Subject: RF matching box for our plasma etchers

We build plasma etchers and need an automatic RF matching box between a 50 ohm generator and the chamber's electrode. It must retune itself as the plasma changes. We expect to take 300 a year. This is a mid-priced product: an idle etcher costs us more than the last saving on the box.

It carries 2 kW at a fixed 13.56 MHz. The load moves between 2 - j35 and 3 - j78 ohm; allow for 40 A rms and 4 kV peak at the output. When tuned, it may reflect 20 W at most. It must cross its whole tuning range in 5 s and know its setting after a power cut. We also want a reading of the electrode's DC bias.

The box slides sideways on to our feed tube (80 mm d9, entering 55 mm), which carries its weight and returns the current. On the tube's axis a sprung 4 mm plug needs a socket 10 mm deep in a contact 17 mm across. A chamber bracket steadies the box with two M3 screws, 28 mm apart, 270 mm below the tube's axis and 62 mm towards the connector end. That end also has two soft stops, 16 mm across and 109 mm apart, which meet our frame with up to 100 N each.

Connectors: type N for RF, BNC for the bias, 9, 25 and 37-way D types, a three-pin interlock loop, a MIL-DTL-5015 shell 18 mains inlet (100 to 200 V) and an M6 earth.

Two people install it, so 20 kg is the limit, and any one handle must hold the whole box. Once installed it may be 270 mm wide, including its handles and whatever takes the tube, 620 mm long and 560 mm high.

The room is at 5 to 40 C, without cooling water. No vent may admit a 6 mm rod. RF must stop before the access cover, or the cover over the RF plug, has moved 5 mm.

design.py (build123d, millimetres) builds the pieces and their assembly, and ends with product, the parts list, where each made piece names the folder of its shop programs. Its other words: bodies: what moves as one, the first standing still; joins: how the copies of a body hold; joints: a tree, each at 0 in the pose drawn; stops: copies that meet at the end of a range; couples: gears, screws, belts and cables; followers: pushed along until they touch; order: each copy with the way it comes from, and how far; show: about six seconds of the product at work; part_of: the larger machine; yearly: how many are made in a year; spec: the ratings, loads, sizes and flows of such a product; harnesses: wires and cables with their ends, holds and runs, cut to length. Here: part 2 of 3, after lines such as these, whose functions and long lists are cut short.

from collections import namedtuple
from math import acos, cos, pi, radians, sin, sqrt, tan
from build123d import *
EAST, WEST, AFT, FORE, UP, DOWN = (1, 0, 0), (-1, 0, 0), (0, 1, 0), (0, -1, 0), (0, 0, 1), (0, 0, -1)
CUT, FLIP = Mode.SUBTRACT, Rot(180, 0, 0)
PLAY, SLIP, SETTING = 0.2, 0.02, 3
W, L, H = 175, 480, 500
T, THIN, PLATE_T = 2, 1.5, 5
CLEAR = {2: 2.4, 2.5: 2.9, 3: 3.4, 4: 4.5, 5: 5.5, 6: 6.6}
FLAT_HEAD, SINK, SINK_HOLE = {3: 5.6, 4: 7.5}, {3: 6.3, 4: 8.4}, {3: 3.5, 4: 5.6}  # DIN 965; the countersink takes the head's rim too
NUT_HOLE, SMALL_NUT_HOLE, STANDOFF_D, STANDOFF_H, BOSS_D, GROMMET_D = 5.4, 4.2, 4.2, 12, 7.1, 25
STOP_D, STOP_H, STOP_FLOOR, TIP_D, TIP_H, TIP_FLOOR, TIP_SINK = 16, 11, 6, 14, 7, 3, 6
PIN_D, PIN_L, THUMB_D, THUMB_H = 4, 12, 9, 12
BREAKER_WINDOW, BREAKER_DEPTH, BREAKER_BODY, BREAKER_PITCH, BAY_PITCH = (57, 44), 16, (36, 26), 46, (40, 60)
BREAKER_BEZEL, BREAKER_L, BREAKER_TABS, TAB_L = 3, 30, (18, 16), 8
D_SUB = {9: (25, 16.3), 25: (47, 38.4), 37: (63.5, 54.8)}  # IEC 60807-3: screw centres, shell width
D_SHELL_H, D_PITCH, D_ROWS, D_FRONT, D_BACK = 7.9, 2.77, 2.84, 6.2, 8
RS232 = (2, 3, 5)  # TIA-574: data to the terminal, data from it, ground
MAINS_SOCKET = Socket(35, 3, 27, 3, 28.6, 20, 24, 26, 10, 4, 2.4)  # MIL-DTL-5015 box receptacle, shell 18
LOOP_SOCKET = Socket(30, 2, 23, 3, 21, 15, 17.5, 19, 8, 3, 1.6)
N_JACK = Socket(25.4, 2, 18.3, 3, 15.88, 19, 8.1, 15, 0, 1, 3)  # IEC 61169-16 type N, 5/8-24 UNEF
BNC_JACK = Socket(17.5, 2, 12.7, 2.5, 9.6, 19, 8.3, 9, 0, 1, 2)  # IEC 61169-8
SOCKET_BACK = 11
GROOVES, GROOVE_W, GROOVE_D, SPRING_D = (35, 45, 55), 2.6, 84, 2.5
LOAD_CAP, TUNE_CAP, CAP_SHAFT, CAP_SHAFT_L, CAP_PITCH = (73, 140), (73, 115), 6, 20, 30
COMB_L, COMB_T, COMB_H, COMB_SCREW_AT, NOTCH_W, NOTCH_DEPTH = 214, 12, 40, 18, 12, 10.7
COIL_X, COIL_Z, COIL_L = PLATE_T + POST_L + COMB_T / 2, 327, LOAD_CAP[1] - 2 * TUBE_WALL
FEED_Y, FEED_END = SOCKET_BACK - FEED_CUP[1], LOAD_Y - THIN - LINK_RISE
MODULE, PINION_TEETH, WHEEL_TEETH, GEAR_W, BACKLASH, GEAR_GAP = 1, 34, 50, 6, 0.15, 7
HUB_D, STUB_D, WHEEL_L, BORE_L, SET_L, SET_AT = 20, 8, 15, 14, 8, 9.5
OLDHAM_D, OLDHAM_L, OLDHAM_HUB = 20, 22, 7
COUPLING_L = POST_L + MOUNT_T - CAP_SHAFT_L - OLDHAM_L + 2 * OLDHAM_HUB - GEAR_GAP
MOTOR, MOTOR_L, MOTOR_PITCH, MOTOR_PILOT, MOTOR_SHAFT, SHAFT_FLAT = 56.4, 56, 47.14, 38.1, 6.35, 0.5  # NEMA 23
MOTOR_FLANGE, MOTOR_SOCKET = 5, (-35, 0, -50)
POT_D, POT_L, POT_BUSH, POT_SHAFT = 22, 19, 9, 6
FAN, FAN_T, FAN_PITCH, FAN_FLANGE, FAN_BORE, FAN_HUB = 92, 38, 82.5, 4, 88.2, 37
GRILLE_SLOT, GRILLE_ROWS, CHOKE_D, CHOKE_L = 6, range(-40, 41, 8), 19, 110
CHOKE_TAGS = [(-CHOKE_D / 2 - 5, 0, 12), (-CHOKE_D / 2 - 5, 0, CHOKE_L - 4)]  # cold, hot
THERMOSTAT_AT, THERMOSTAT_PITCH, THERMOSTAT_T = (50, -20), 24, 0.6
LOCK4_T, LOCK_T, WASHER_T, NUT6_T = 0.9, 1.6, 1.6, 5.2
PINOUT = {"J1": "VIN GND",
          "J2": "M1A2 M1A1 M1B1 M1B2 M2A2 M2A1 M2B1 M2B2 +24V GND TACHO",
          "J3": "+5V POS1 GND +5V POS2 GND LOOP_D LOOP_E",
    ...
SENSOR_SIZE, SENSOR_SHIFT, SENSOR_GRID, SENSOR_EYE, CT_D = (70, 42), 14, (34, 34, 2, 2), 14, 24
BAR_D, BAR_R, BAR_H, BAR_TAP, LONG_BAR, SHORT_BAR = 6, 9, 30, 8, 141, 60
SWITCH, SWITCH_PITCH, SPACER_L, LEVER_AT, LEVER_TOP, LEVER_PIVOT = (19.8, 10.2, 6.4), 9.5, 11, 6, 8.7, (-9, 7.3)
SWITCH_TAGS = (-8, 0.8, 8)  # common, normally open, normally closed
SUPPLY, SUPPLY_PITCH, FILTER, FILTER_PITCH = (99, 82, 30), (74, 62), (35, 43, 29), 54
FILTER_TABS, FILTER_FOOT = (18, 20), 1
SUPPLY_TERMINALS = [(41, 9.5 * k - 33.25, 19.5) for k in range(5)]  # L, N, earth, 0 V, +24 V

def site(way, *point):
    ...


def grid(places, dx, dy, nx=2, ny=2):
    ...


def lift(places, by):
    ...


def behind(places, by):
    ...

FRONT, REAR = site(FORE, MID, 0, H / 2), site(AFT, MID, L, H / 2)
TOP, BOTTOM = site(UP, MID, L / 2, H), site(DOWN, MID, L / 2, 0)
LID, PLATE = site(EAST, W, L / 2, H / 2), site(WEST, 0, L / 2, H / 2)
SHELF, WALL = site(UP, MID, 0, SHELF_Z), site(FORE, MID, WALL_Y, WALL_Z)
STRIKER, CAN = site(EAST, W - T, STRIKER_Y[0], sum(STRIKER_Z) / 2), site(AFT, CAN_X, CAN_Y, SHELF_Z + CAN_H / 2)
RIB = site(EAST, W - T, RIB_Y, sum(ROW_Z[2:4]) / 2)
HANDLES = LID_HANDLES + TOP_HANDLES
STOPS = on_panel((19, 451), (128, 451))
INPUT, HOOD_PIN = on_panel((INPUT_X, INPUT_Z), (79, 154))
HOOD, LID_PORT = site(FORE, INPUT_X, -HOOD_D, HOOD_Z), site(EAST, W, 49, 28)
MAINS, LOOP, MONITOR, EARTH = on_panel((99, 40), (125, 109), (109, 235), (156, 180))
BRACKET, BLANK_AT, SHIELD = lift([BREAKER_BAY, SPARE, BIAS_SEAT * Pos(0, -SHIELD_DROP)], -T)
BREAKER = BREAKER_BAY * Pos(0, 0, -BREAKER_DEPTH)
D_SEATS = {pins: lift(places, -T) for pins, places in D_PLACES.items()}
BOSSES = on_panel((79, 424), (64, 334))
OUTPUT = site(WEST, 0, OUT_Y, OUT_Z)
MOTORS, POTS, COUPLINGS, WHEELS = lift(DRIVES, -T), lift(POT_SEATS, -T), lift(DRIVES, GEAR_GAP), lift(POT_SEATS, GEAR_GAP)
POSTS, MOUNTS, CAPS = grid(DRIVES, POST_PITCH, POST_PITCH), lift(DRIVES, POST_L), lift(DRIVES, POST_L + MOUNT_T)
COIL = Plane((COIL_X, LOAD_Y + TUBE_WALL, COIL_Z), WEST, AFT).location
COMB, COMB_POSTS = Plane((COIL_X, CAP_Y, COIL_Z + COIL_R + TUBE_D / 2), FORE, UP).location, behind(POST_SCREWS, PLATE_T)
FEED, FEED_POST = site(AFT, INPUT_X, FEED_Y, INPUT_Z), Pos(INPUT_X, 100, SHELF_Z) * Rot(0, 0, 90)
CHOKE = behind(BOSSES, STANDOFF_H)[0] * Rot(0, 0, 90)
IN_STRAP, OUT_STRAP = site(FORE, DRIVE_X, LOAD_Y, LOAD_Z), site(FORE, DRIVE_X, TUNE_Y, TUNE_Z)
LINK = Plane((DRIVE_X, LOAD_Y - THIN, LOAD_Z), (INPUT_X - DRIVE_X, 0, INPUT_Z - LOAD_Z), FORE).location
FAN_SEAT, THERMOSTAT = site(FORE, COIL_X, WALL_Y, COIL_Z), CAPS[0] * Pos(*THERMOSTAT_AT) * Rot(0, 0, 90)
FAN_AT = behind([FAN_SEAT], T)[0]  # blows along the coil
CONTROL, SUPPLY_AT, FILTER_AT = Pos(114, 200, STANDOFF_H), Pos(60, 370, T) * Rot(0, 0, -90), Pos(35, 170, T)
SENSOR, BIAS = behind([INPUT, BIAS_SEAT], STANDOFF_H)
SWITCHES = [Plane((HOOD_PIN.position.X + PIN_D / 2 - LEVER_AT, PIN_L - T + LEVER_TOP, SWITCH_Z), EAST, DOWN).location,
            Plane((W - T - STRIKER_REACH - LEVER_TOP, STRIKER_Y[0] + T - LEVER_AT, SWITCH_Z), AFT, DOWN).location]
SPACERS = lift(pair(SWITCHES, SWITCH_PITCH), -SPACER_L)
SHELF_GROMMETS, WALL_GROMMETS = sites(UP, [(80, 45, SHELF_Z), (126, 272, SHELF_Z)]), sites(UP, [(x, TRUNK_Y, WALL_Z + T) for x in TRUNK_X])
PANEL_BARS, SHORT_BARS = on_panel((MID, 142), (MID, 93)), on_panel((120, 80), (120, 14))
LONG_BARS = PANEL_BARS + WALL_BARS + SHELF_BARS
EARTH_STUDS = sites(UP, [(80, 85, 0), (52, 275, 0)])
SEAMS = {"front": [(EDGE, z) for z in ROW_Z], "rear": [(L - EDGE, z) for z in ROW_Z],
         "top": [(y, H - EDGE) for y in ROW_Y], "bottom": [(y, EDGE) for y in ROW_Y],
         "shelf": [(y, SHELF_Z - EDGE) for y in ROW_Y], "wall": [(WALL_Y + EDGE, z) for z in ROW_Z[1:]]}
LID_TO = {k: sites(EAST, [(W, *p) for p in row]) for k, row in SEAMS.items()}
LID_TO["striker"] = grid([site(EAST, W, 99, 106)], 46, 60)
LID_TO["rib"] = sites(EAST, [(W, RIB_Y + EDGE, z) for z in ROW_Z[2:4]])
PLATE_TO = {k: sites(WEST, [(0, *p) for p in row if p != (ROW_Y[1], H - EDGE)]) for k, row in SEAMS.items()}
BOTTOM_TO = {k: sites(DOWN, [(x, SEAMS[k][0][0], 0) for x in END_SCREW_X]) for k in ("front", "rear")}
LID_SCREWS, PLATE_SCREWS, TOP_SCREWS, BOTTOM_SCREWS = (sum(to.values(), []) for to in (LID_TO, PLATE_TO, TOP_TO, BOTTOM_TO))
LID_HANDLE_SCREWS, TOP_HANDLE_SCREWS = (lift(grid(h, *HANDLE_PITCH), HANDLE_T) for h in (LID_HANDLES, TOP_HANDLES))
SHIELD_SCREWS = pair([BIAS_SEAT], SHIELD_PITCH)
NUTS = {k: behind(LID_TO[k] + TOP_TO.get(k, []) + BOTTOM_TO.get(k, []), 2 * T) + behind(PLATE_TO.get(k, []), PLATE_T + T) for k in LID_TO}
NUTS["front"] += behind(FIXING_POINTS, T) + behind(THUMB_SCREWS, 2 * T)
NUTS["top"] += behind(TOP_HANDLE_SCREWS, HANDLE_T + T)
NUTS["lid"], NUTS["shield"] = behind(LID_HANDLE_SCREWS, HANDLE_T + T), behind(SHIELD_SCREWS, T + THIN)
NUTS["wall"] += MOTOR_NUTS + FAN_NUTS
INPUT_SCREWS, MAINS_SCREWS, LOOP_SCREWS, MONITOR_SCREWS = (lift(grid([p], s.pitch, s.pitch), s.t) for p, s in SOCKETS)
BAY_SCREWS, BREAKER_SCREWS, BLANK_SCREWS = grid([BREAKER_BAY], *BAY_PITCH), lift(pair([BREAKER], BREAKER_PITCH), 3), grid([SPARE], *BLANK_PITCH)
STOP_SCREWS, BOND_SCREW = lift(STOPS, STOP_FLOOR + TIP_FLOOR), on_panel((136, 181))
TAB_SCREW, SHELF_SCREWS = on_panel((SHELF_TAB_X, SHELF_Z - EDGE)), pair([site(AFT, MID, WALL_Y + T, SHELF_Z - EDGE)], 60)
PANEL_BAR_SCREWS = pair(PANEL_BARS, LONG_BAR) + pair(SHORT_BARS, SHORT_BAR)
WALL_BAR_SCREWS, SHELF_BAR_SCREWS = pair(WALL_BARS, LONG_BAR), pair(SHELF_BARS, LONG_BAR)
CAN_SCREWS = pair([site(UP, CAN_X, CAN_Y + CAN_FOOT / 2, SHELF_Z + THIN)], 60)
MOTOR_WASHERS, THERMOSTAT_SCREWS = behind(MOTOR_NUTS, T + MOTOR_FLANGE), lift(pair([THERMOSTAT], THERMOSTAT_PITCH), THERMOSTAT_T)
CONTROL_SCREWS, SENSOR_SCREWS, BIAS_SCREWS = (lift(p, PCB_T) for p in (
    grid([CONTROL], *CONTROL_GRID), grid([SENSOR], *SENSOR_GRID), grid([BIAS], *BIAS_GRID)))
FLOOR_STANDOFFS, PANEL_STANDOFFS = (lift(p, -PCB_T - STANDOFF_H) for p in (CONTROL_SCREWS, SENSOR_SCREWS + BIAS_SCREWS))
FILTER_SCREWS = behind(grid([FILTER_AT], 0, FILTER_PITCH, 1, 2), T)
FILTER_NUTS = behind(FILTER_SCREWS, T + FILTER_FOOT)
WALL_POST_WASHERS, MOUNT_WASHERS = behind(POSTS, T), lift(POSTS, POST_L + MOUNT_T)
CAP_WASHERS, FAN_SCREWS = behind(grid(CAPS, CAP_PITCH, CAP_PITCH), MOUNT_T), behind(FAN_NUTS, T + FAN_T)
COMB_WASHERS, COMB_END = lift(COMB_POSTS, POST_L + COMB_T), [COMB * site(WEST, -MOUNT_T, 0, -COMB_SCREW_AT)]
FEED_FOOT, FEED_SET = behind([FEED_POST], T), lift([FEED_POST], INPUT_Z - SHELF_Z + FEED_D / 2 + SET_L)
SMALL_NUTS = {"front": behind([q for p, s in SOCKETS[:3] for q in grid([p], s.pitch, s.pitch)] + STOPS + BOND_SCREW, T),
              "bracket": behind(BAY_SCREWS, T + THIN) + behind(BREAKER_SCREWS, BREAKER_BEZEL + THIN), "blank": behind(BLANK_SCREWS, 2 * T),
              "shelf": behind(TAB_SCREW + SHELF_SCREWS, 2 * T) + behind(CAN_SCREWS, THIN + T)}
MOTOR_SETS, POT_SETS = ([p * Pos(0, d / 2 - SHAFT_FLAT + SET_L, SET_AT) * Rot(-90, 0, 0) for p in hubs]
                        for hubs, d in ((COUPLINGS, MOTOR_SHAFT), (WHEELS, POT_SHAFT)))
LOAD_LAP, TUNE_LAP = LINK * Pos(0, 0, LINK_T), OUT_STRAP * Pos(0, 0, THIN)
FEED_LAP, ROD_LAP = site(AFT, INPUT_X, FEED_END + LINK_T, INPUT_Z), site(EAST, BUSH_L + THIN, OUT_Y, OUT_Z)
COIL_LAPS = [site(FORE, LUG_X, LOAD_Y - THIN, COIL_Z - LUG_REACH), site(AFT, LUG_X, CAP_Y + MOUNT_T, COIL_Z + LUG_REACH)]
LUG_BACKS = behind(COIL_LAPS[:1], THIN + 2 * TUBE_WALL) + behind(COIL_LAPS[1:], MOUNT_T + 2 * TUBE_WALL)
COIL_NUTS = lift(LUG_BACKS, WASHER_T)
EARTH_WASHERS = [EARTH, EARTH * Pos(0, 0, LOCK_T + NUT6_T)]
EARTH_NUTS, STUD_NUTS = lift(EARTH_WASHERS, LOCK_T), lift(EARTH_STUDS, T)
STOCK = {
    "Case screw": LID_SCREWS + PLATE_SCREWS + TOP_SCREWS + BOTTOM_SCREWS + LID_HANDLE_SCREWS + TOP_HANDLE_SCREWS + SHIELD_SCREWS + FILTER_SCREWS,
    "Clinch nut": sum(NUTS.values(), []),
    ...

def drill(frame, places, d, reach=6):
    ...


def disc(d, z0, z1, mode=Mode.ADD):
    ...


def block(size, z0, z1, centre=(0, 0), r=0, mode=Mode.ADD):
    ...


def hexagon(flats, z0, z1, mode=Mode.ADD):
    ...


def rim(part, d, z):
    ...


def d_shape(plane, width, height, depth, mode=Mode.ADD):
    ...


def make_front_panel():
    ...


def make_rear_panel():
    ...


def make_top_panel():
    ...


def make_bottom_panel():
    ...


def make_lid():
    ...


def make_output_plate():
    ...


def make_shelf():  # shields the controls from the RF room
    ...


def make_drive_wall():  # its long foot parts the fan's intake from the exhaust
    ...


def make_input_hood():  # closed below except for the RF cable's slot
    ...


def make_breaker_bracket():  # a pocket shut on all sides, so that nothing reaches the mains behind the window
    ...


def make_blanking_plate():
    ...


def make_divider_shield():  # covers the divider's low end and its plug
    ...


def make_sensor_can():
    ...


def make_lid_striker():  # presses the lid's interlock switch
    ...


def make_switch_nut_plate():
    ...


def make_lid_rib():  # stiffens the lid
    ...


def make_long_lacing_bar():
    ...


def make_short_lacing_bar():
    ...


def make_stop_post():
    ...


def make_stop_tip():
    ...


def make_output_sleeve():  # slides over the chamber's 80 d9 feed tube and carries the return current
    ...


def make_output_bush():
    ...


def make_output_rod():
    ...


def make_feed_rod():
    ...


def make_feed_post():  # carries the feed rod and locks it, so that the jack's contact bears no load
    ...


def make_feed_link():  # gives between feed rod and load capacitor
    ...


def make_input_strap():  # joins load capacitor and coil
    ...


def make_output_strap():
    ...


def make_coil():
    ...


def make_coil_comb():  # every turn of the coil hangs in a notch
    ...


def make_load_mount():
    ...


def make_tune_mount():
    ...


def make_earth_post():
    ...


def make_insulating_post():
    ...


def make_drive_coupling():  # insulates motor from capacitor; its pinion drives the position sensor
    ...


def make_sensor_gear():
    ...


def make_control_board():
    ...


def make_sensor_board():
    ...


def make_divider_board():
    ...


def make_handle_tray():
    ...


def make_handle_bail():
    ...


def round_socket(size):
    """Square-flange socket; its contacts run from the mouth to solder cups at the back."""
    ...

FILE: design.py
def d_shell(pins, male=False):
    pitch, width = D_SUB[pins]
    grow = 1.2 if male else 0
    with BuildPart() as shell:
        block((pitch + 5.8, 12.5), -1, 0, r=1)
        d_shape(Plane.XY, width + grow, D_SHELL_H + grow, D_FRONT)
        d_shape(Plane.XY, width + grow - 0.8, D_SHELL_H + grow - 0.8, D_FRONT, CUT)
        d_shape(Plane.XY, width - 0.8, D_SHELL_H - 0.8, -1, CUT)
        with GridLocations(pitch, 0, 2, 1):
            disc(5, -4, 0)
            disc(3, -4, 0, CUT)
    return shell.part


def d_contacts(pins):
    upper = (pins + 1) // 2
    return [(D_PITCH * ((n - 1) / 2 - k), y) for n, y in ((upper, D_ROWS / 2), (pins - upper, -D_ROWS / 2)) for k in range(n)]


def d_insert(pins, male=False):
    with BuildPart() as insert:
        d_shape(Plane.XY.offset(-5), D_SUB[pins][1] - 0.8, D_SHELL_H - 0.8, 5 if male else 5 + D_FRONT)
        with Locations(*d_contacts(pins)):
            disc(1, 0, D_FRONT, Mode.ADD if male else CUT)
            disc(1.5, -D_BACK, -5)
    return insert.part


def make_breaker_body():
    with BuildPart() as body:
        block((54, 38), 0, BREAKER_BEZEL, r=2)
        block(BREAKER_BODY, -BREAKER_L, 0)
        block((28.4, 18.4), -6, BREAKER_BEZEL, mode=CUT)
        with Locations(site(AFT, 0, 0, 1)):
            Cylinder(1.5, 20)
        with Locations((0, 0, -BREAKER_L)), GridLocations(*BREAKER_TABS, 2, 2):
            Box(6.3, 0.8, 2 * TAB_L)
        with GridLocations(BREAKER_PITCH, 0, 2, 1):
            Hole(CLEAR[3] / 2)
    return body.part


def make_breaker_rocker():
    with BuildPart() as rocker:
        with BuildSketch(Plane.XZ):
            Polygon((-13, -1), (13, -1), (13, 4), (0, 5), (-12, 9), align=None)
            with Locations((0, 1)):
                Circle(1.55, mode=CUT)
        extrude(amount=9, both=True)
    return rocker.part


def vacuum_capacitor(d, length):  # ordered with four M4 in the drive-end flange
    with BuildPart() as body:
        disc(d, 0, 0.4 * length)
        disc(0.9 * d, 0, length)
        disc(d, 0.7 * length, length)
        disc(CAP_SHAFT + 0.1, 0, CAP_SHAFT_L, CUT)
        disc(6, length - 8, length, CUT)
        with GridLocations(CAP_PITCH, CAP_PITCH, 2, 2):
            disc(4, 0, 10, CUT)
    return body.part


def flatted_shaft(d, z0, z1, flat):
    with BuildPart() as shaft:
        disc(d - SLIP, z0, z1)
        block((d, d), z1 - flat, z1, (0, d - SHAFT_FLAT), mode=CUT)
    return shaft.part


def make_oldham_coupling():  # hubs, clamp screws and sliding disc are drawn in one
    with BuildPart() as coupling:
        disc(OLDHAM_D - 1, 0, OLDHAM_L)
        for bore, z in ((STUB_D, 0), (CAP_SHAFT, OLDHAM_L - OLDHAM_HUB)):
            disc(OLDHAM_D, z, z + OLDHAM_HUB)
            disc(bore, z, z + OLDHAM_HUB, CUT)
            block((1, OLDHAM_D), z, z + OLDHAM_HUB, (0, OLDHAM_D / 2), mode=CUT)
            with Locations(site(EAST, 0, 6.5, z + OLDHAM_HUB / 2)):
                disc(5, 3, OLDHAM_D / 2, CUT)
                disc(2.5, -3, 3)
                disc(4.5, 3, 5.5)
                hexagon(2, 4, 5.5, CUT)
    return coupling.part


def make_motor_body():
    with BuildPart() as motor:
        block((MOTOR, MOTOR), -MOTOR_L, 0, r=4)
        disc(MOTOR_PILOT, 0, 1.6)
        disc(MOTOR_SHAFT + 0.2, -7, 2, CUT)
        with GridLocations(MOTOR_PITCH, MOTOR_PITCH, 2, 2):
            Hole(5.1 / 2)
        with BuildSketch(Plane.XY.offset(-MOTOR_FLANGE)), GridLocations(MOTOR, MOTOR, 2, 2):  # room for the screws' heads
            RectangleRounded(19, 19, 4.8)
        extrude(amount=MOTOR_L, dir=DOWN, mode=CUT)
        with Locations(site(WEST, *MOTOR_SOCKET)):
            Box(15, 8, 8, align=(Align.CENTER, Align.CENTER, Align.MAX))
            Box(12.6, 6, 11, mode=CUT)
    return motor.part


def make_pot_body():
    with BuildPart() as pot:
        disc(POT_D, -POT_L, 0)
        disc(POT_BUSH, 0, 8)
        disc(POT_SHAFT + 0.1, -5, 8, CUT)
        with Locations((0, 0, -POT_L)), GridLocations(0, 5, 1, 3):
            Box(2.5, 0.5, 8)
    return pot.part


def make_fan_frame():
    with BuildPart() as frame:
        for z in (0, FAN_T - FAN_FLANGE):
            block((FAN, FAN), z, z + FAN_FLANGE, r=4)
        disc(FAN - 0.4, 0, FAN_T)
        disc(FAN_BORE, 0, FAN_T, CUT)
        disc(FAN_HUB, 0, 3)
        disc(3, 0, 15)
        block((FAN - 2, 4), 0, 3)
        block((4, FAN - 2), 0, 3)
        with GridLocations(FAN_PITCH, FAN_PITCH, 2, 2):
            disc(8, 0, FAN_T)
            Hole(4.3 / 2)
    return frame.part


def make_fan_rotor():
    with BuildPart() as rotor:
        with Locations((0, 0, 20)), PolarLocations(28, 7):
            Box(32, 32, 1.2, rotation=(55, 0, 0))
        disc(FAN_BORE - 2.4, 0, FAN_T, Mode.INTERSECT)
        disc(FAN_HUB, 3.4, FAN_T - 0.5)
        disc(3.1, 0, 15.1, CUT)
    return rotor.part


def make_thermostat():
    with BuildPart() as thermostat:
        block((32, 8), 0, THERMOSTAT_T, r=3.5)
        disc(17, 0, 4.5)
        disc(15, 0, 11)
        with Locations((0, 0, 15.5)), GridLocations(9, 0, 2, 1):
            Box(0.8, 6.3, 9)
        drill(THERMOSTAT, THERMOSTAT_SCREWS, CLEAR[3])
    return thermostat.part


def make_switch_body():
    with BuildPart() as body:
        block(SWITCH[:2], 0, SWITCH[2], (0, 2.2))
        for x in SWITCH_TAGS:
            block((0.5, 6.4), 1.6, 4.8, (x, -6.1))
        with GridLocations(SWITCH_PITCH, 0, 2, 1):
            Hole(2.35 / 2)
    return body.part


def make_switch_lever():
    with BuildPart() as lever:
        with BuildSketch(Plane.XY.offset(1.4)):
            Polygon(LEVER_PIVOT, (-8, 7.3), (7.4, LEVER_TOP - 0.3), (7.4, LEVER_TOP), (LEVER_AT - 2, LEVER_TOP), (-9, 7.7), align=None)
        extrude(amount=3.6, dir=UP)
    return lever.part


def make_power_supply():
    length, width, height = SUPPLY
    with BuildPart() as supply:
        block((length, width), 0, 4)
        block((length - 17, width), 0, height, (-8.5, 0))
        block((15, 49), 0, height - 13, (40, -14.25))
        with Locations(*SUPPLY_TERMINALS):
            disc(6.6, -2.5, 0)
        with Locations((-8.5, 0, height)), GridLocations(8, 0, 8, 1):
            Box(3, 60, 2, mode=CUT)
        with GridLocations(*SUPPLY_PITCH, 2, 2):
            disc(3, 0, 3, CUT)
    return supply.part


def make_line_filter():
    with BuildPart() as can:
        block(FILTER[:2], 0, FILTER[2], r=3)
        with Locations((0, 0, FILTER_TABS[1])), GridLocations(FILTER_TABS[0], 0, 2, 1):
            Box(6.3, FILTER[1] + 2 * TAB_L, 0.8)
        block((FILTER[0], FILTER_PITCH + 10), 0, FILTER_FOOT, r=5)
        with GridLocations(0, FILTER_PITCH, 1, 2):
            Hole(CLEAR[4] / 2)
    return can.part


def make_bias_choke():
    with BuildPart() as choke:
        disc(5, -6, 0)
        disc(CHOKE_D, 0, CHOKE_L)
        disc(CHOKE_D + 1, CHOKE_TAGS[0][2], CHOKE_TAGS[1][2])
        with Locations(*CHOKE_TAGS):
            Box(6, 0.8, 4, align=(Align.MIN, Align.CENTER, Align.CENTER))
    return choke.part


def make_contact_spring():
    with BuildPart() as spring:
        Torus((GROOVE_D - SPRING_D) / 2, SPRING_D / 2)
    return spring.part


def make_grommet():
    with BuildPart() as grommet:
        disc(GROMMET_D + 6, 0, 2)
        disc(GROMMET_D, -T, 0)
        disc(GROMMET_D + 6, -T - 2, -T)
        disc(GROMMET_D - 6, -T - 2, 2, CUT)
    return grommet.part


# Fasteners
def cross_recess(d, top):
    with Locations((0, 0, top)):
        Box(d, d / 4, 0.8 * d, mode=CUT)
        Box(d / 4, d, 0.8 * d, mode=CUT)


def flat_screw(d, length):
    with BuildPart() as screw:
        disc(d, -length, 0)
        Cone(d / 2, SINK[d] / 2, (SINK[d] - d) / 2, align=(Align.CENTER, Align.CENTER, Align.MAX))
        disc(FLAT_HEAD[d], -length, 0, Mode.INTERSECT)
        cross_recess(0.9 * d, 0)
    return screw.part


def pan_screw(d, length):
    head, height = {2: (4, 1.6), 2.5: (5, 2.1), 3: (5.6, 2.4)}[d]
    with BuildPart() as screw:
        disc(d, -length, 0)
        disc(head, 0, height)
        fillet(rim(screw, head, height), height / 2)
        cross_recess(d, height)
    return screw.part


def cap_screw(d, length):
    with BuildPart() as screw:
        disc(d, -length, 0)
        disc(1.5 * d + 1, 0, d)
        hexagon(d - 1, 0.45 * d, d, CUT)
    return screw.part


def make_set_screw():  # bought with a nylon locking patch
    with BuildPart() as screw:
        disc(4, -SET_L, 0)
        hexagon(2, -3, 0, CUT)
    return screw.part


def make_thumb_screw():
    with BuildPart() as screw:
        disc(4, -6, 0)
        disc(THUMB_D, 0, THUMB_H)
        chamfer(rim(screw, THUMB_D, THUMB_H), 0.6)
    return screw.part


def make_earth_bolt():
    with BuildPart() as bolt:
        disc(6, -25, 0)
        hexagon(10, 0, 4)
    return bolt.part


def make_jack_post():
    with BuildPart() as post:
        disc(3, -6, 0)
        hexagon(4.8, 0, 4.5)
        disc(2.6, 1, 4.5, CUT)
    return post.part


def nut(d, flats, height):
    with BuildPart() as body:
        hexagon(flats, 0, height)
        disc(d, 0, height, CUT)
    return body.part


def make_flange_nut():
    with BuildPart() as body:
        hexagon(7, 0, 4.6)
        disc(10, 0, 0.8)
        Hole(2)
    return body.part


def clinch_nut(d, shank, across, height):
    with BuildPart() as body:
        disc(across, 0, height)
        disc(shank, -0.9, 0)
        Hole(d / 2)
    return body.part


def barrel(d, length, bore=0, floor=0):
    with BuildPart() as body:
        disc(d, 0, length)
        if bore:
            disc(bore, floor, length, CUT)
    return body.part


def copies(piece, places):
    return [p * piece for p in places]


if __name__ == "__main__":
    assembly = Compound(children=[
        BOTTOM * make_bottom_panel(),  # Bottom panel-1
        FRONT * make_front_panel(),  # Front panel-1
        REAR * make_rear_panel(),  # Rear panel-1
        TOP * make_top_panel(),  # Top panel-1
        LID * make_lid(),  # Lid-1
        PLATE * make_output_plate(),  # Output plate-1
        SHELF * make_shelf(),  # Shelf-1
        WALL * make_drive_wall(),  # Drive wall-1
        HOOD * make_input_hood(),  # Input hood-1
        BRACKET * make_breaker_bracket(),  # Breaker bracket-1
        BLANK_AT * make_blanking_plate(),  # Blanking plate-1
        SHIELD * make_divider_shield(),  # Divider shield-1
        CAN * make_sensor_can(),  # Sensor can-1
        STRIKER * make_lid_striker(),  # Lid striker-1
        RIB * make_lid_rib(),  # Lid rib-1
        *copies(make_switch_nut_plate(), lift(SWITCHES, -SPACER_L - T)),  # Switch nut plate
        *copies(make_long_lacing_bar(), behind(LONG_BARS, T)),  # Long lacing bar
        *copies(make_short_lacing_bar(), behind(SHORT_BARS, T)),  # Short lacing bar
        *copies(make_stop_post(), STOPS),  # Stop post
        *copies(make_stop_tip(), lift(STOPS, STOP_FLOOR)),  # Stop tip
        OUTPUT * make_output_sleeve(),  # Output sleeve-1
        OUTPUT * make_output_bush(),  # Output bush-1
        OUTPUT * make_output_rod(),  # Output rod-1
        FEED * make_feed_rod(),  # Feed rod-1
        FEED_POST * make_feed_post(),  # Feed post-1
        LINK * make_feed_link(),  # Feed link-1
        IN_STRAP * make_input_strap(),  # Input strap-1
        OUT_STRAP * make_output_strap(),  # Output strap-1
        COIL * make_coil(),  # Coil-1
        COMB * make_coil_comb(),  # Coil comb-1
        MOUNTS[0] * make_load_mount(),  # Load mount-1
        MOUNTS[1] * make_tune_mount(),  # Tune mount-1
        *copies(make_earth_post(), POSTS[:4]),  # Earth post
        *copies(make_insulating_post(), POSTS[4:] + COMB_POSTS),  # Insulating post
        *copies(make_drive_coupling(), COUPLINGS),  # Drive coupling
        *copies(make_sensor_gear(), WHEELS),  # Sensor gear
        CONTROL * make_control_board(),  # Control board-1
        SENSOR * make_sensor_board(),  # Sensor board-1
        BIAS * make_divider_board(),  # Divider board-1
        *copies(make_handle_tray(), HANDLES),  # Handle tray
        *copies(make_handle_bail(), HANDLES),  # Handle bail
        CAPS[0] * vacuum_capacitor(*LOAD_CAP),  # Load capacitor-1
        CAPS[1] * vacuum_capacitor(*TUNE_CAP),  # Tune capacitor-1
        CAPS[0] * Pos(0, 0, -CAP_SHAFT_L) * barrel(CAP_SHAFT - SLIP, 2 * CAP_SHAFT_L),  # Load shaft-1
        CAPS[1] * Pos(0, 0, -CAP_SHAFT_L) * barrel(CAP_SHAFT - SLIP, 2 * CAP_SHAFT_L),  # Tune shaft-1
        *copies(make_oldham_coupling(), lift(COUPLINGS, COUPLING_L - OLDHAM_HUB)),  # Oldham coupling
        *copies(make_motor_body(), MOTORS),  # Motor
        *copies(flatted_shaft(MOTOR_SHAFT, -6.8, 21, 15), MOTORS),  # Motor shaft
        *copies(make_pot_body(), POTS),  # Potentiometer
        *copies(flatted_shaft(POT_SHAFT, -5, 24, 12), POTS),  # Pot shaft
        FAN_AT * make_fan_frame(),  # Fan frame-1
        FAN_AT * make_fan_rotor(),  # Fan rotor-1
        THERMOSTAT * make_thermostat(),  # Thermostat-1
        CHOKE * make_bias_choke(),  # Bias choke-1
        SENSOR * FLIP * barrel(CT_D, 6, SENSOR_EYE),  # Current transformer-1
        INPUT * round_socket(N_JACK),  # RF input jack-1
        MONITOR * round_socket(BNC_JACK),  # Monitor jack-1
        MAINS * round_socket(MAINS_SOCKET),  # Mains inlet-1
        LOOP * round_socket(LOOP_SOCKET),  # Interlock socket-1
        *copies(d_shell(9), D_SEATS[9][:2]),  # D9 shell
        *copies(d_insert(9), D_SEATS[9][:2]),  # D9 insert
        D_SEATS[9][2] * d_shell(9, male=True),  # D9 plug shell-1
        D_SEATS[9][2] * d_insert(9, male=True),  # D9 plug insert-1
        D_SEATS[25][0] * d_shell(25),  # D25 shell-1
        D_SEATS[25][0] * d_insert(25),  # D25 insert-1
        D_SEATS[37][0] * d_shell(37),  # D37 shell-1
        D_SEATS[37][0] * d_insert(37),  # D37 insert-1
        BREAKER * make_breaker_body(),  # Breaker-1
        BREAKER * make_breaker_rocker(),  # Breaker rocker-1
        *copies(make_switch_body(), SWITCHES),  # Interlock switch
        *copies(make_switch_lever(), SWITCHES),  # Switch lever
        SUPPLY_AT * make_power_supply(),  # Power supply-1
        FILTER_AT * make_line_filter(),  # Line filter-1
        *copies(make_grommet(), SHELF_GROMMETS + WALL_GROMMETS),  # Grommet
        *copies(make_contact_spring(), [OUTPUT * Pos(0, 0, z + GROOVE_W / 2) for z in GROOVES]),  # Contact spring
        *copies(barrel(5, SPACER_L, 2.2), SPACERS),  # Switch spacer
        HOOD_PIN * Pos(0, 0, T) * FLIP * barrel(PIN_D, PIN_L),  # Hood pin-1
        *copies(barrel(BOSS_D, STANDOFF_H, 5, 5), behind(BOSSES, 0)),  # Option standoff
        *copies(barrel(4, 12), EARTH_STUDS),  # Earth stud
        *copies(make_earth_bolt(), behind([EARTH], T)),  # Earth bolt
        *copies(barrel(STANDOFF_D, STANDOFF_H, 3), STOCK["Standoff"]),  # Standoff
        *copies(clinch_nut(4, NUT_HOLE, 7.9, 2), STOCK["Clinch nut"]),  # Clinch nut
        *copies(clinch_nut(3, SMALL_NUT_HOLE, 6.3, 1.5), STOCK["Small clinch nut"]),  # Small clinch nut
        *copies(flat_screw(4, 10), STOCK["Case screw"]),  # Case screw
        *copies(flat_screw(4, 16), STOCK["Post screw"]),  # Post screw
        *copies(flat_screw(3, 4), STOCK["Floor screw"]),  # Floor screw
        *copies(pan_screw(3, 6), STOCK["Pan screw"]),  # Pan screw
        *copies(pan_screw(3, 8), STOCK["Flange screw"]),  # Flange screw
        *copies(pan_screw(3, 14), STOCK["Stop screw"]),  # Stop screw
        *copies(pan_screw(2.5, 6), STOCK["Jack screw"]),  # Jack screw
        *copies(pan_screw(2, 22), STOCK["Switch screw"]),  # Switch screw
        *copies(cap_screw(4, 12), STOCK["Cap screw"]),  # Cap screw
        *copies(cap_screw(4, 6), STOCK["Top lock screw"]),  # Top lock screw
        *copies(cap_screw(4, 20), STOCK["Comb screw"]),  # Comb screw
        *copies(cap_screw(4, 45), STOCK["Fan screw"]),  # Fan screw
        *copies(cap_screw(5, 12), STOCK["Sleeve screw"]),  # Sleeve screw
        *copies(cap_screw(6, 12), STOCK["Strap screw"]),  # Strap screw
        *copies(cap_screw(6, 16), STOCK["Coil screw"]),  # Coil screw
        *copies(make_set_screw(), STOCK["Set screw"]),  # Set screw
        *copies(make_thumb_screw(), STOCK["Thumb screw"]),  # Thumb screw
        *copies(make_jack_post(), STOCK["Jack post"]),  # Jack post
        *copies(nut(2.5, 5, 2), STOCK["Jack nut"]),  # Jack nut
        *copies(make_flange_nut(), STOCK["Nut M4"]),  # Nut M4
        *copies(nut(6, 10, NUT6_T), STOCK["Nut M6"]),  # Nut M6
        *copies(nut(POT_BUSH, 11, 2), STOCK["Pot nut"]),  # Pot nut
        *copies(barrel(10, 1, 5.3), STOCK["Sleeve washer"]),  # Sleeve washer
        *copies(barrel(18, WASHER_T, 6.4), STOCK["Lap washer"]),  # Lap washer
        *copies(barrel(7.6, LOCK4_T, 4.1), STOCK["Post washer"]),  # Post washer
        *copies(barrel(11.8, LOCK_T, 6.1), STOCK["Lock washer"]),  # Lock washer
    ])


def made(material, finish, *pieces):
    return {name: {"folder": name.lower().replace(" ", "_"), "material": material, "finish": finish} for name in pieces}


def bought(name, material, finish, grams, threads=(), **more):
    return {"bought": name, "material": material, "finish": finish, "grams": grams, "threads": list(threads), **more}


def thread(d, z0, z1, male=False, spots=(Pos(),)):
    pitch = {3: 0.5, 4: 0.7, 5: 0.8, 6: 1, POT_BUSH: 0.75, N_JACK.barrel: 1.058}[d]
    return [{"male": male, "d": d, "pitch": pitch, "from": spot(p, 0, 0, z0), "to": spot(p, 0, 0, z1)} for p in spots]


def spot(place, *local):
    return [round(v, 3) for v in (place * Pos(*local)).position]


def way(place, local=UP):
    return [round(v, 3) for v in (place * Pos(*local)).position - place.position]


def each(piece, count, first=1):
    return [f"{piece}-{first + k}" for k in range(count)]


def names(piece, places):
    return [f"{piece}-{n}" for n, p in enumerate(STOCK[piece], 1) if any(p.position == q.position for q in places)]


def put(what, side, travel=40):
    return {"put": what if isinstance(what, list) else [what], "from": side, "travel": travel}


def fit(piece, places=None, travel=14):
    """Steps that put fasteners in along their own axes."""
    sides = {}
    for place in places or STOCK[piece]:
        sides.setdefault(tuple(way(place)), []).append(place)
    return [put(names(piece, alike), side, travel) for side, alike in sides.items()]


def screwed(seats, screw="Cap screw", travel=14):
    return fit("Post washer", seats, travel) + fit(screw, lift(seats, LOCK4_T), travel)


def lapped(laps, screw="Strap screw"):
    return fit("Lap washer", laps, 5) + fit("Lock washer", lift(laps, WASHER_T), 5) + fit(screw, lift(laps, WASHER_T + LOCK_T), 18)


def clinched(key):
    return [{"put": [CLINCHED[key]]}, *[step for piece, nuts in CLINCH_NUTS.items() if key in nuts for step in fit(piece, nuts[key], 5)]]


def group(name, *steps):
    return {"group": name, "steps": list(steps)}


def joint(name, place, local=UP, **more):
    return {"name": name, "type": "hinge", "on": "case", "moves": name, "at": spot(place), "axis": way(place, local), **more}


SHEET, COPPER, STEEL, BRASS = "aluminium 5052-H32", "copper ETP", "stainless steel", "brass"
LOAD_UNIT = "variable vacuum capacitor 150 to 1500 pF 5 kV 110 A, 73 x 140, 10 turns, tapped flange"
TUNE_UNIT = "variable vacuum capacitor 50 to 500 pF 15 kV peak test, 9 kV working, 94 A, 73 x 115, 10 turns, tapped flange"
MOTOR_UNIT = "hybrid stepper motor, frame 56, 56 long, 2.8 A, 1.2 N m, with XH socket"
FAN_UNIT = "axial fan 92 x 92 x 38, 24 V 7 W, 150 m3/h, 100 Pa, ribbed frame, tacho lead"
POT_UNIT, SWITCH_UNIT = "ten-turn potentiometer 10k, body 22, shaft 6", "hinge-lever microswitch, 20 long, 5 A 250 V, solder tags"
HANDLE_UNIT, BREAKER_UNIT = "recessed folding handle 112 x 70, 300 N", "rocker circuit breaker, 2-pole, 3 A 250 V"
D_UNITS = {"D9": "D-sub 9 socket", "D9 plug": "D-sub 9 plug", "D25": "D-sub 25 socket", "D37": "D-sub 37 socket"}
CLINCHED = {"front": "Front panel-1", "rear": "Rear panel-1", "top": "Top panel-1", "bottom": "Bottom panel-1", "shelf": "Shelf-1",
            "wall": "Drive wall-1", "striker": "Lid striker-1", "rib": "Lid rib-1", "lid": "Lid-1", "shield": "Divider shield-1",
            "bracket": "Breaker bracket-1", "blank": "Blanking plate-1"}
CLINCH_NUTS = {"Clinch nut": NUTS, "Small clinch nut": SMALL_NUTS}
AXES, COVERS = list(enumerate(("load", "tune"))), {"hood": "Hood pin-1", "lid": "Lid striker-1"}
TRAVEL = 5 * 360  # each way from the middle of the capacitors' ten turns
UNSCREWED = {f"thumb screw {n}": 7 * 360 for n in (1, 2, 3)}
RATIO = PINION_TEETH / WHEEL_TEETH

ORDER = [
    *clinched("bottom"),
    put(names("Standoff", FLOOR_STANDOFFS) + each("Earth stud", 2), DOWN, 15),
    put(["Power supply-1", "Line filter-1", "Control board-1"], UP),
    *fit("Floor screw"), *fit("Case screw", FILTER_SCREWS), *fit("Nut M4", FILTER_NUTS, 35), *fit("Pan screw", CONTROL_SCREWS),
    group("output", {"put": ["Output plate-1"]}, put("Output bush-1", WEST, 50), put("Output sleeve-1", WEST),
          *fit("Sleeve washer"), *fit("Sleeve screw"), *[put(spring, WEST) for spring in each("Contact spring", 3)],
          put(each("Insulating post", 2, 5), EAST), *fit("Post screw", travel=18)),
    put("@output", WEST), *fit("Case screw", PLATE_TO["bottom"]),
    group("shelf", *clinched("shelf"), put(each("Grommet", 2) + ["Feed post-1"], UP, 10), *screwed(FEED_FOOT),
          put(each("Switch spacer", 4) + each("Long lacing bar", 2, 7), DOWN),
          *[put([f"Interlock switch-{n}", f"Switch lever-{n}"], DOWN) for n in (1, 2)],
          put(each("Switch nut plate", 2), UP), *fit("Switch screw", travel=28), *fit("Pan screw", SHELF_BAR_SCREWS)),
    put("@shelf", EAST), *fit("Case screw", PLATE_TO["shelf"]),
    *[group(key, *clinched(key)) for key in ("shield", "bracket", "blank")],
    group("sensor", {"put": ["Sensor board-1"]}, put("Current transformer-1", FORE)),
    group("front", *clinched("front"),
          put(names("Standoff", PANEL_STANDOFFS) + each("Option standoff", 2), FORE, 15),
          put(["Monitor jack-1", "Mains inlet-1", "Interlock socket-1"] + each("Stop post", 2), FORE),
          put(each("Stop tip", 2), FORE), *fit("Stop screw"), *fit("Jack screw"), *fit("Jack nut"),
          *[put([f"{d} shell-{n}", f"{d} insert-{n}"], AFT) for d, n in (("D9", 1), ("D9", 2), ("D9 plug", 1), ("D25", 1), ("D37", 1))],
          *fit("Jack post"),
          put("@bracket", AFT), put("@blank", AFT), put(["Earth bolt-1"] + each("Long lacing bar", 2) + each("Short lacing bar", 2), AFT),
          *fit("Pan screw", LOOP_SCREWS + BAY_SCREWS + BLANK_SCREWS + BOND_SCREW + PANEL_BAR_SCREWS),
          *[step for k in (0, 1) for step in fit("Lock washer", [EARTH_WASHERS[k]], 25) + fit("Nut M6", [EARTH_NUTS[k]], 25)],
          put(["Breaker-1", "Breaker rocker-1"], FORE, 60), *fit("Flange screw"),
          put("Bias choke-1", AFT), put("@sensor", AFT), put("Divider board-1", AFT), *fit("Pan screw", SENSOR_SCREWS + BIAS_SCREWS),
          put("@shield", AFT), *fit("Case screw", SHIELD_SCREWS)),
    put("@front", FORE, 220), *fit("Case screw", PLATE_TO["front"] + BOTTOM_TO["front"]), *fit("Pan screw", TAB_SCREW),
    {"put": names("Nut M4", STUD_NUTS), "path": [[0, 0, 60], [W, 0, 0]]},
    {"put": ["Sensor can-1"], "path": [[0, 10, 0], [0, 0, 60]]}, *fit("Pan screw", CAN_SCREWS),
    group("feed", {"put": ["RF input jack-1"]}, put("Feed rod-1", AFT)),
    put("@feed", FORE, FEED_END + 10), *fit("Pan screw", INPUT_SCREWS), *fit("Set screw", FEED_SET),
    *[group(axis + " unit", {"put": [f"{axis.title()} capacitor-1", f"{axis.title()} shaft-1"]}, put(f"{axis.title()} mount-1", AFT),
            *screwed(CAP_WASHERS[4 * k:4 * k + 4])) for k, axis in AXES],
    group("network", *clinched("wall"), put(each("Grommet", 2, 3), UP, 10),
          *[put([f"{body}-{n}", f"{shaft}-{n}"], AFT) for body, shaft in (("Motor", "Motor shaft"), ("Potentiometer", "Pot shaft")) for n in (1, 2)],
          *fit("Pot nut", travel=25), put(["Fan frame-1", "Fan rotor-1"], AFT), *fit("Fan screw", travel=50),
          *screwed(MOTOR_WASHERS, travel=MOTOR_L + 10), put(each("Long lacing bar", 4, 3), AFT), *fit("Pan screw", WALL_BAR_SCREWS),
          put(each("Drive coupling", 2), FORE), put(each("Sensor gear", 2), FORE, 60), *fit("Set screw", MOTOR_SETS + POT_SETS),
          put(each("Oldham coupling", 2) + each("Earth post", 4) + each("Insulating post", 4), FORE), *screwed(WALL_POST_WASHERS),
          put("@load unit", FORE), put("@tune unit", FORE), *screwed(MOUNT_WASHERS),
          put("Thermostat-1", FORE), *fit("Pan screw", THERMOSTAT_SCREWS),
          put("Coil-1", WEST, 120), {"put": ["Coil comb-1"], "path": [[0, 0, -NOTCH_W], [0, -COMB_L, 0]]}, *screwed(COMB_END),
          put(["Input strap-1", "Output strap-1"], FORE), put("Feed link-1", FORE),
          *lapped([LOAD_LAP, TUNE_LAP]), *lapped(COIL_LAPS, "Coil screw"), *fit("Lap washer", LUG_BACKS, 10), *fit("Nut M6", COIL_NUTS, 10)),
    put("@network", AFT, 380), *fit("Case screw", PLATE_TO["wall"]), *fit("Pan screw", SHELF_SCREWS), *screwed(COMB_WASHERS, "Comb screw", 25),
    put("Output rod-1", WEST, 110), *lapped([ROD_LAP]),
    *[{"put": step["put"], "path": [[0, 14, 0], [-10, 0, 70], [W, 0, 0]]} for step in lapped([FEED_LAP])],
    group("rear", *clinched("rear")),
    put("@rear", AFT), *fit("Case screw", PLATE_TO["rear"] + BOTTOM_TO["rear"]),
    group("top", *clinched("top"), *[put([f"Handle tray-{n}", f"Handle bail-{n}"], UP) for n in (3, 4)],
          *fit("Case screw", TOP_HANDLE_SCREWS)),
    put("@top", UP), *fit("Case screw", PLATE_TO["top"] + TOP_SCREWS), {"put": ["Top lock screw-1"], "path": [[14, 0, 0], [0, 0, -20], [W, 0, 0]]},
    group("striker", *clinched("striker")), group("rib", *clinched("rib")),

    group("lid", *clinched("lid"), *[put([f"Handle tray-{n}", f"Handle bail-{n}"], EAST) for n in (1, 2)],
          put("@striker", WEST), put("@rib", WEST), *fit("Case screw", LID_HANDLE_SCREWS + LID_TO["striker"] + LID_TO["rib"])),
    put("@lid", EAST), *fit("Case screw", [p for seam in SEAMS for p in LID_TO[seam]]),
    group("hood", {"put": ["Input hood-1"]}, put("Hood pin-1", FORE, 15)),
    put("@hood", FORE), *fit("Thumb screw"),
]


# Wiring
def plug(ref, board="Control board-1"):
    return {"board": board, "ref": ref}


def numbered(pins):
    return range(1, pins + 1) if isinstance(pins, int) else pins


def tags(copy, by, place, points, out=DOWN, numbers=None):
    middle = [sum(values) / len(points) for values in zip(*points)]
    stud = {"row": way(place)} if by.startswith(("ring", "fork")) else {}
    return {"on": copy, "by": by, "at": spot(place, *middle), "out": way(place, out), **stud,
            "pins": {str(n): spot(place, *p) for n, p in zip(numbered(numbers or len(points)), points)}}


def cups(copy, pins, seat, used, male=False):
    points = [(-x if male else x, y, -D_BACK) for n, (x, y) in enumerate(d_contacts(pins), 1) if n in numbered(used)]
    return tags(copy, "solder", D_SEATS[pins][seat], points, numbers=used)


def motor_plug(k):
    return {"on": f"Motor-{k + 1}", "by": "JST XH 4", "at": spot(MOTORS[k], *MOTOR_SOCKET), "out": WEST, "row": UP}


def fan_plug(out, mate):
    return {"by": "JST SM 3", "at": [25, 436, COIL_Z - 8], "out": out, "row": AFT, "mates": mate}


def breaker_tabs(side):
    return tags("Breaker-1", "spade 6.3", BREAKER, [(k * BREAKER_TABS[0] / 2, side * BREAKER_TABS[1] / 2, -BREAKER_L - TAB_L) for k in (-1, 1)])


def filter_tabs(side):
    points = [(k * FILTER_TABS[0] / 2, side * (FILTER[1] / 2 + TAB_L), FILTER_TABS[1]) for k in (-1, 1)]
    return tags("Line filter-1", "spade 6.3", FILTER_AT, points, (0, side, 0))


def supply_screws(*numbers):
    return tags("Power supply-1", "fork", SUPPLY_AT, [SUPPLY_TERMINALS[n] for n in numbers], EAST)


def earth_ring(n, out):  # rings lie under their nuts and washers, which are drawn without that gap
    return tags(f"Earth stud-{n}", "ring M4", STUD_NUTS[n - 1], [(0, 0, 0)], out)


def socket_cups(copy, place, size, used):
    return tags(copy, "solder", place, [spot(p, 0, 0, -SOCKET_BACK) for p in PolarLocations(size.circle / 2, size.contacts, 45)][:used])


def tie(bar, along, bundle, side=DOWN, kind="Long"):
    """A cable tie round a lacing bar and the bundle that lies along it."""
    crown = (LONG_BARS if kind == "Long" else SHORT_BARS)[bar - 1] * Pos(along, 0, -T - BAR_H)
    return {"tie": f"{kind} lacing bar-{bar}", "at": spot(crown, *(Vector(side) * (BAR_D + bundle) / 2)), "along": way(crown, EAST)}


def loom(ref, size, amps, **ends):
    """Wires from a plug of the control board, in the order of its pins."""
    far = [f"{end}.{n}" for end, pins in ends.items() for n in numbered(pins)]
    return [[net, f"ctl.{n + 1}", far[n], f"{size} {COLOURS[n % len(COLOURS)]}", amps] for n, net in enumerate(PINOUT[ref].split())]


def mains(stage, a, b):
    return [[f"{net}{stage}", f"{a}.{n}", f"{b}.{n}", f"0.75 mm2 {colour}", 1] for n, net, colour in ((1, "L", "brown"), (2, "N", "blue"))]


def covered(cover, *via):
    return {"via": list(via), "cover": cover}


def harness(name, after, ends, holds, runs, wires, **more):
    return {"name": name, "after": after, "ends": ends, "holds": holds, "runs": runs, "wires": wires, **more}


COLOURS, EARTH_WIRE = "red black orange yellow violet grey white pink".split(), "0.75 mm2 green-yellow"  # brown and blue are kept for mains
HV_WIRE = "AWG22 silicone 10 kV red"
HARNESSES = [
    harness("Mains lead", "@front",
            {"inlet": socket_cups("Mains inlet-1", MAINS, MAINS_SOCKET, 3), "breaker": breaker_tabs(1), "earth": earth_ring(1, FORE)},
            {"fork": {"at": spot(MAINS, 0, 0, -35), "along": AFT}},
            [covered("shrink", "inlet", 23.2, "fork"), covered("sleeve", "fork", 125, [75, 95, 52], "breaker"), ["fork", 70, "earth"]],
            mains(1, "inlet", "breaker") + [["PE", "inlet.3", "earth.1", EARTH_WIRE]]),
    harness("Filter lead", "@front", {"breaker": breaker_tabs(-1), "filter": filter_tabs(-1)}, {},
            [covered("sleeve", "breaker", 69, "filter")], mains(2, "breaker", "filter")),
    harness("Supply lead", "Control board-1", {"filter": filter_tabs(1), "supply": supply_screws(0, 1)}, {},
            [covered("sleeve", "filter", 110, "supply")], mains(3, "filter", "supply")),
    harness("Supply earth", "Control board-1", {"supply": supply_screws(2), "earth": earth_ring(2, AFT)}, {},
            [["supply", 45, "earth"]], [["PE", "supply.1", "earth.1", EARTH_WIRE]]),
    harness("DC lead", "Control board-1", {"ctl": plug("J1"), "supply": supply_screws(4, 3)}, {},
            [["ctl", 75, "supply"]], [["VIN", "ctl.1", "supply.1", "AWG20 red", 2], ["GND", "ctl.2", "supply.2", "AWG20 black", 2]]),
    harness("Motor loom", "@network",
            {"ctl": plug("J2"), "fan": fan_plug(DOWN, "Fan lead.plug"), **{axis: motor_plug(k) for k, axis in AXES}},
            {"first": tie(7, -30, 6), "shelf": tie(7, 50, 6), "low": tie(3, -45, 6), "middle": tie(3, 50, 5), "high": tie(4, -5, 4)},
            [covered("ties", "ctl", 150, "first", 81, "shelf", 145, spot(WALL_GROMMETS[0], 0, -28, -24), spot(WALL_GROMMETS[0]), "low"),
             ["low", 96, "middle", 106, "high", 65, "tune"], ["low", 65, "load"], ["middle", 50, "fan"]],
            loom("J2", "AWG22", 1.75, load=4, tune=4, fan=3)),
    harness("Fan lead", "@network",
            {"fan": tags("Fan frame-1", "lead", FAN_AT, [(-FAN / 2, y, FAN_FLANGE / 2) for y in (-32, -30, -28)], (-0.8, 0, 0.6)),
             "plug": fan_plug(UP, "Motor loom.fan")}, {}, [["fan", 40, "plug"]],
            [[net, f"fan.{n}", f"plug.{n}", f"AWG24 {COLOURS[n - 1]}", 0.3] for n, net in enumerate(PINOUT["J2"].split()[-3:], 1)]),
    harness("Feedback loom", "@network",
            {"ctl": plug("J3"), "heat": tags("Thermostat-1", "spade 6.3", THERMOSTAT, [(x, 0, 20) for x in (-4.5, 4.5)], UP),
             **{axis: tags(f"Potentiometer-{k + 1}", "solder", POTS[k], [(0, y, -POT_L - 4) for y in (-5, 0, 5)]) for k, axis in AXES}},
            {"first": tie(8, -30, 5), "shelf": tie(8, 50, 5), "low": tie(5, -45, 5), "middle": tie(5, 50, 4), "high": tie(6, -5, 4)},
            [covered("ties", "ctl", 135, "first", 81, "shelf", 145, spot(WALL_GROMMETS[1], 0, -28, -24), spot(WALL_GROMMETS[1]), "low"),
             ["low", 96, "middle", 106, "high", 70, "tune"], ["low", 65, "load"], covered("twisted", "first", 115, spot(SHELF_GROMMETS[1]), "heat")],
            loom("J3", "AWG24", 0.1, load=3, tune=3, heat=2)),
    harness("Host loom", "@front",
            {"ctl": plug("J4"), "tool": cups("D37 insert-1", 37, 0, 7),
             "serial": cups("D9 insert-2", 9, 1, RS232), "generator": cups("D9 plug insert-1", 9, 2, RS232, male=True)},
            {"fork": {"at": [125, 85, 50], "along": FORE}, "upper": tie(1, 5, 3.2, FORE, "Short"), "lower": tie(2, 10, 2.2, AFT, "Short")},
            [["ctl", 60, "fork", 70, "upper", 31, "tool"], ["fork", 85, "serial"], ["fork", 75, "lower", 36, "generator"]],
            loom("J4", "AWG26", 0.1, tool=7, serial=RS232, generator=RS232)),
    harness("Pendant loom", "@front", {"ctl": plug("J5"), "keys": cups("D25 insert-1", 25, 0, 7), "hold": cups("D9 insert-1", 9, 0, 2)},
            {"fork": {"at": [80, 85, 90], "along": FORE}, "lower": tie(2, -14, 3.2, AFT), "upper": tie(1, 42, 2, AFT)},
            [["ctl", 90, "fork", 65, "lower", 32, "keys"], ["fork", 105, "upper", 31, "hold"]], loom("J5", "AWG26", 0.1, keys=7, hold=2)),
    harness("Sensor lead", "@front", {"ctl": plug("J6"), "sensor": plug("J1", "Sensor board-1")}, {"lower": tie(2, -40, 3), "upper": tie(1, -40, 3)},
            [covered("twisted", "ctl", 150, "lower", 80, [22, 40, 118], "upper", 110, [75, 50, 150], spot(SHELF_GROMMETS[0]), "sensor")],
            loom("J6", "AWG26", 0.1, sensor=5)),
    harness("Transformer leads", "Current transformer-1",
            {"pads": {**plug("L1", "Sensor board-1"), "out": FORE},
             "core": tags("Current transformer-1", "lead", SENSOR, [(CT_D / 2, 0, -z) for z in (4, 5)], (0.6, -0.8, 0))}, {},
            [["pads", 26, "core"]], [[net, f"pads.{n}", f"core.{n}", "AWG30 PTFE red"] for n, net in ((1, "GND"), (2, "CURRENT"))]),
    harness("Interlock loom", "@front",
            {"ctl": plug("J7"), "socket": socket_cups("Interlock socket-1", LOOP, LOOP_SOCKET, 2),
             **{cover: tags(f"Interlock switch-{k + 1}", "solder", SWITCHES[k], [(x, -9.3, SWITCH[2] / 2) for x in SWITCH_TAGS[:2]], FORE)
                for k, cover in enumerate(COVERS)}},
            {"first": tie(1, 20, 2, AFT, "Short"), "lower": tie(2, 20, 2, AFT), "upper": tie(1, 20, 2)},
            [["ctl", 145, "first", 40, "lower", 55, "upper", 50, "hood"], ["lower", 37, "socket"], ["upper", 60, [98, 48, 148], "lid"]],
            [[net, a, b, "AWG26 yellow", 0.1] for net, a, b in (
                ("LOOP_A", "socket.1", "hood.1"), ("LOOP_B", "hood.2", "lid.1"), ("LOOP_C", "lid.2", "ctl.1"), ("LOOP_E", "ctl.2", "socket.2"))]),
    harness("Monitor lead", "Divider board-1",
            {"divider": plug("J2", "Divider board-1"), "jack": tags("Monitor jack-1", "solder", MONITOR, [(0, 0, -SOCKET_BACK), (0, 3.5, -3)])}, {},
            [["divider", 85, "jack"]], [],
            cables=[{"kind": "RG178 coax", "d": 1.8, "from": "divider", "to": "jack", "cores": [["BIAS", "1", "1", "white"], ["GND", "2", "2", "black"]]}]),
    harness("Choke lead", "Divider board-1",
            {"divider": plug("J1", "Divider board-1"), "choke": tags("Bias choke-1", "solder", CHOKE, CHOKE_TAGS[:1], WEST)}, {},
            [["divider", 80, "choke"]], [["SELF_BIAS", "divider.1", "choke.1", HV_WIRE]]),
    harness("Electrode lead", "Output rod-1",  # spans free air, well clear of earthed metal
            {"choke": tags("Bias choke-1", "solder", CHOKE, CHOKE_TAGS[1:], WEST),
             "strap": tags("Lap washer-4", "ring M6", ROD_LAP, [(0, 0, WASHER_T)], WEST)}, {},
            [["choke", 75, "strap"]], [["ELECTRODE", "choke.1", "strap.1", HV_WIRE]]),
]

product = {
    "name": "RF automatic matching box, 13.56 MHz, 2 kW",
    "yearly": 300,
    "part_of": "plasma etcher",
    "pieces": {
        **made(SHEET, "aluminium", "Bottom panel", "Front panel", "Rear panel", "Top panel", "Lid", "Output plate", "Shelf", "Drive wall",
               "Input hood", "Breaker bracket", "Blanking plate", "Divider shield", "Sensor can", "Lid striker", "Lid rib", "Switch nut plate"),
        **made(COPPER, "silver", "Output rod", "Feed rod", "Feed link", "Input strap", "Output strap", "Coil", "Load mount", "Tune mount"),
        **made("stainless steel 304", STEEL, "Long lacing bar", "Short lacing bar"),
        **made("stainless steel 303", STEEL, "Stop post"),
        **made("acetal (POM)", "black plastic", "Stop tip", "Sensor gear"),
        **made("brass C360", BRASS, "Output sleeve"),
        **made("brass C360", "silver", "Earth post"),
        **made("PTFE", "white plastic", "Output bush"),
        **made("PEEK", "#b8a284 plastic", "Insulating post", "Drive coupling", "Feed post", "Coil comb"),
        **made("FR4", "green plastic", "Control board", "Sensor board", "Divider board"),
        "Handle tray": bought(HANDLE_UNIT, "die-cast aluminium", "#9a9ca0 paint", 75),
        "Handle bail": bought(HANDLE_UNIT, "die-cast aluminium", "#9a9ca0 paint", 30),
        **{name: bought(unit, "copper and ceramic", "silver", grams, thread(6, size[1], size[1] - 8) + thread(4, 0, 10, spots=grid([Pos()], CAP_PITCH, CAP_PITCH)))
           for name, unit, size, grams in (("Load capacitor", LOAD_UNIT, LOAD_CAP, 1650), ("Tune capacitor", TUNE_UNIT, TUNE_CAP, 1350))},
        "Load shaft": bought(LOAD_UNIT, STEEL, STEEL, 9),
        "Tune shaft": bought(TUNE_UNIT, STEEL, STEEL, 9),
        "Motor": bought(MOTOR_UNIT, "laminated steel", "black paint", 694),
        "Motor shaft": bought(MOTOR_UNIT, STEEL, "ground steel", 6),
        "Oldham coupling": bought("Oldham coupling 20 x 22, PEEK disc, clamp hubs bored 6 and 8, 0.7 N m, offset to 1.3 mm", "aluminium", "aluminium", 14),
        "Potentiometer": bought(POT_UNIT, "pbt and brass", "blue plastic", 16, thread(POT_BUSH, 0, 8, True)),
        "Pot shaft": bought(POT_UNIT, STEEL, STEEL, 6),
        "Fan frame": bought(FAN_UNIT, "pbt, glass-filled", "black plastic", 110),
        "Fan rotor": bought(FAN_UNIT, "pbt, glass-filled", "dark grey plastic", 70),
        "Thermostat": bought("snap-disc thermostat with fixed bracket, opens at 65 C", "phenolic", "black plastic", 5),
        "Bias choke": bought("RF plate choke 100 uH, 5 kV, on a ceramic former 19 x 110 with M5 stud", "steatite and copper", "copper", 85, thread(5, 0, -6, True)),
        "Current transformer": bought("toroidal RF current transformer 1:30, 24 x 14 x 6", "ferrite and copper", "dark grey plastic", 8),
        "RF input jack": bought("N flange jack, 50 ohm, PTFE", BRASS, "nickel", 30, thread(N_JACK.barrel, 7, N_JACK.length, True)),
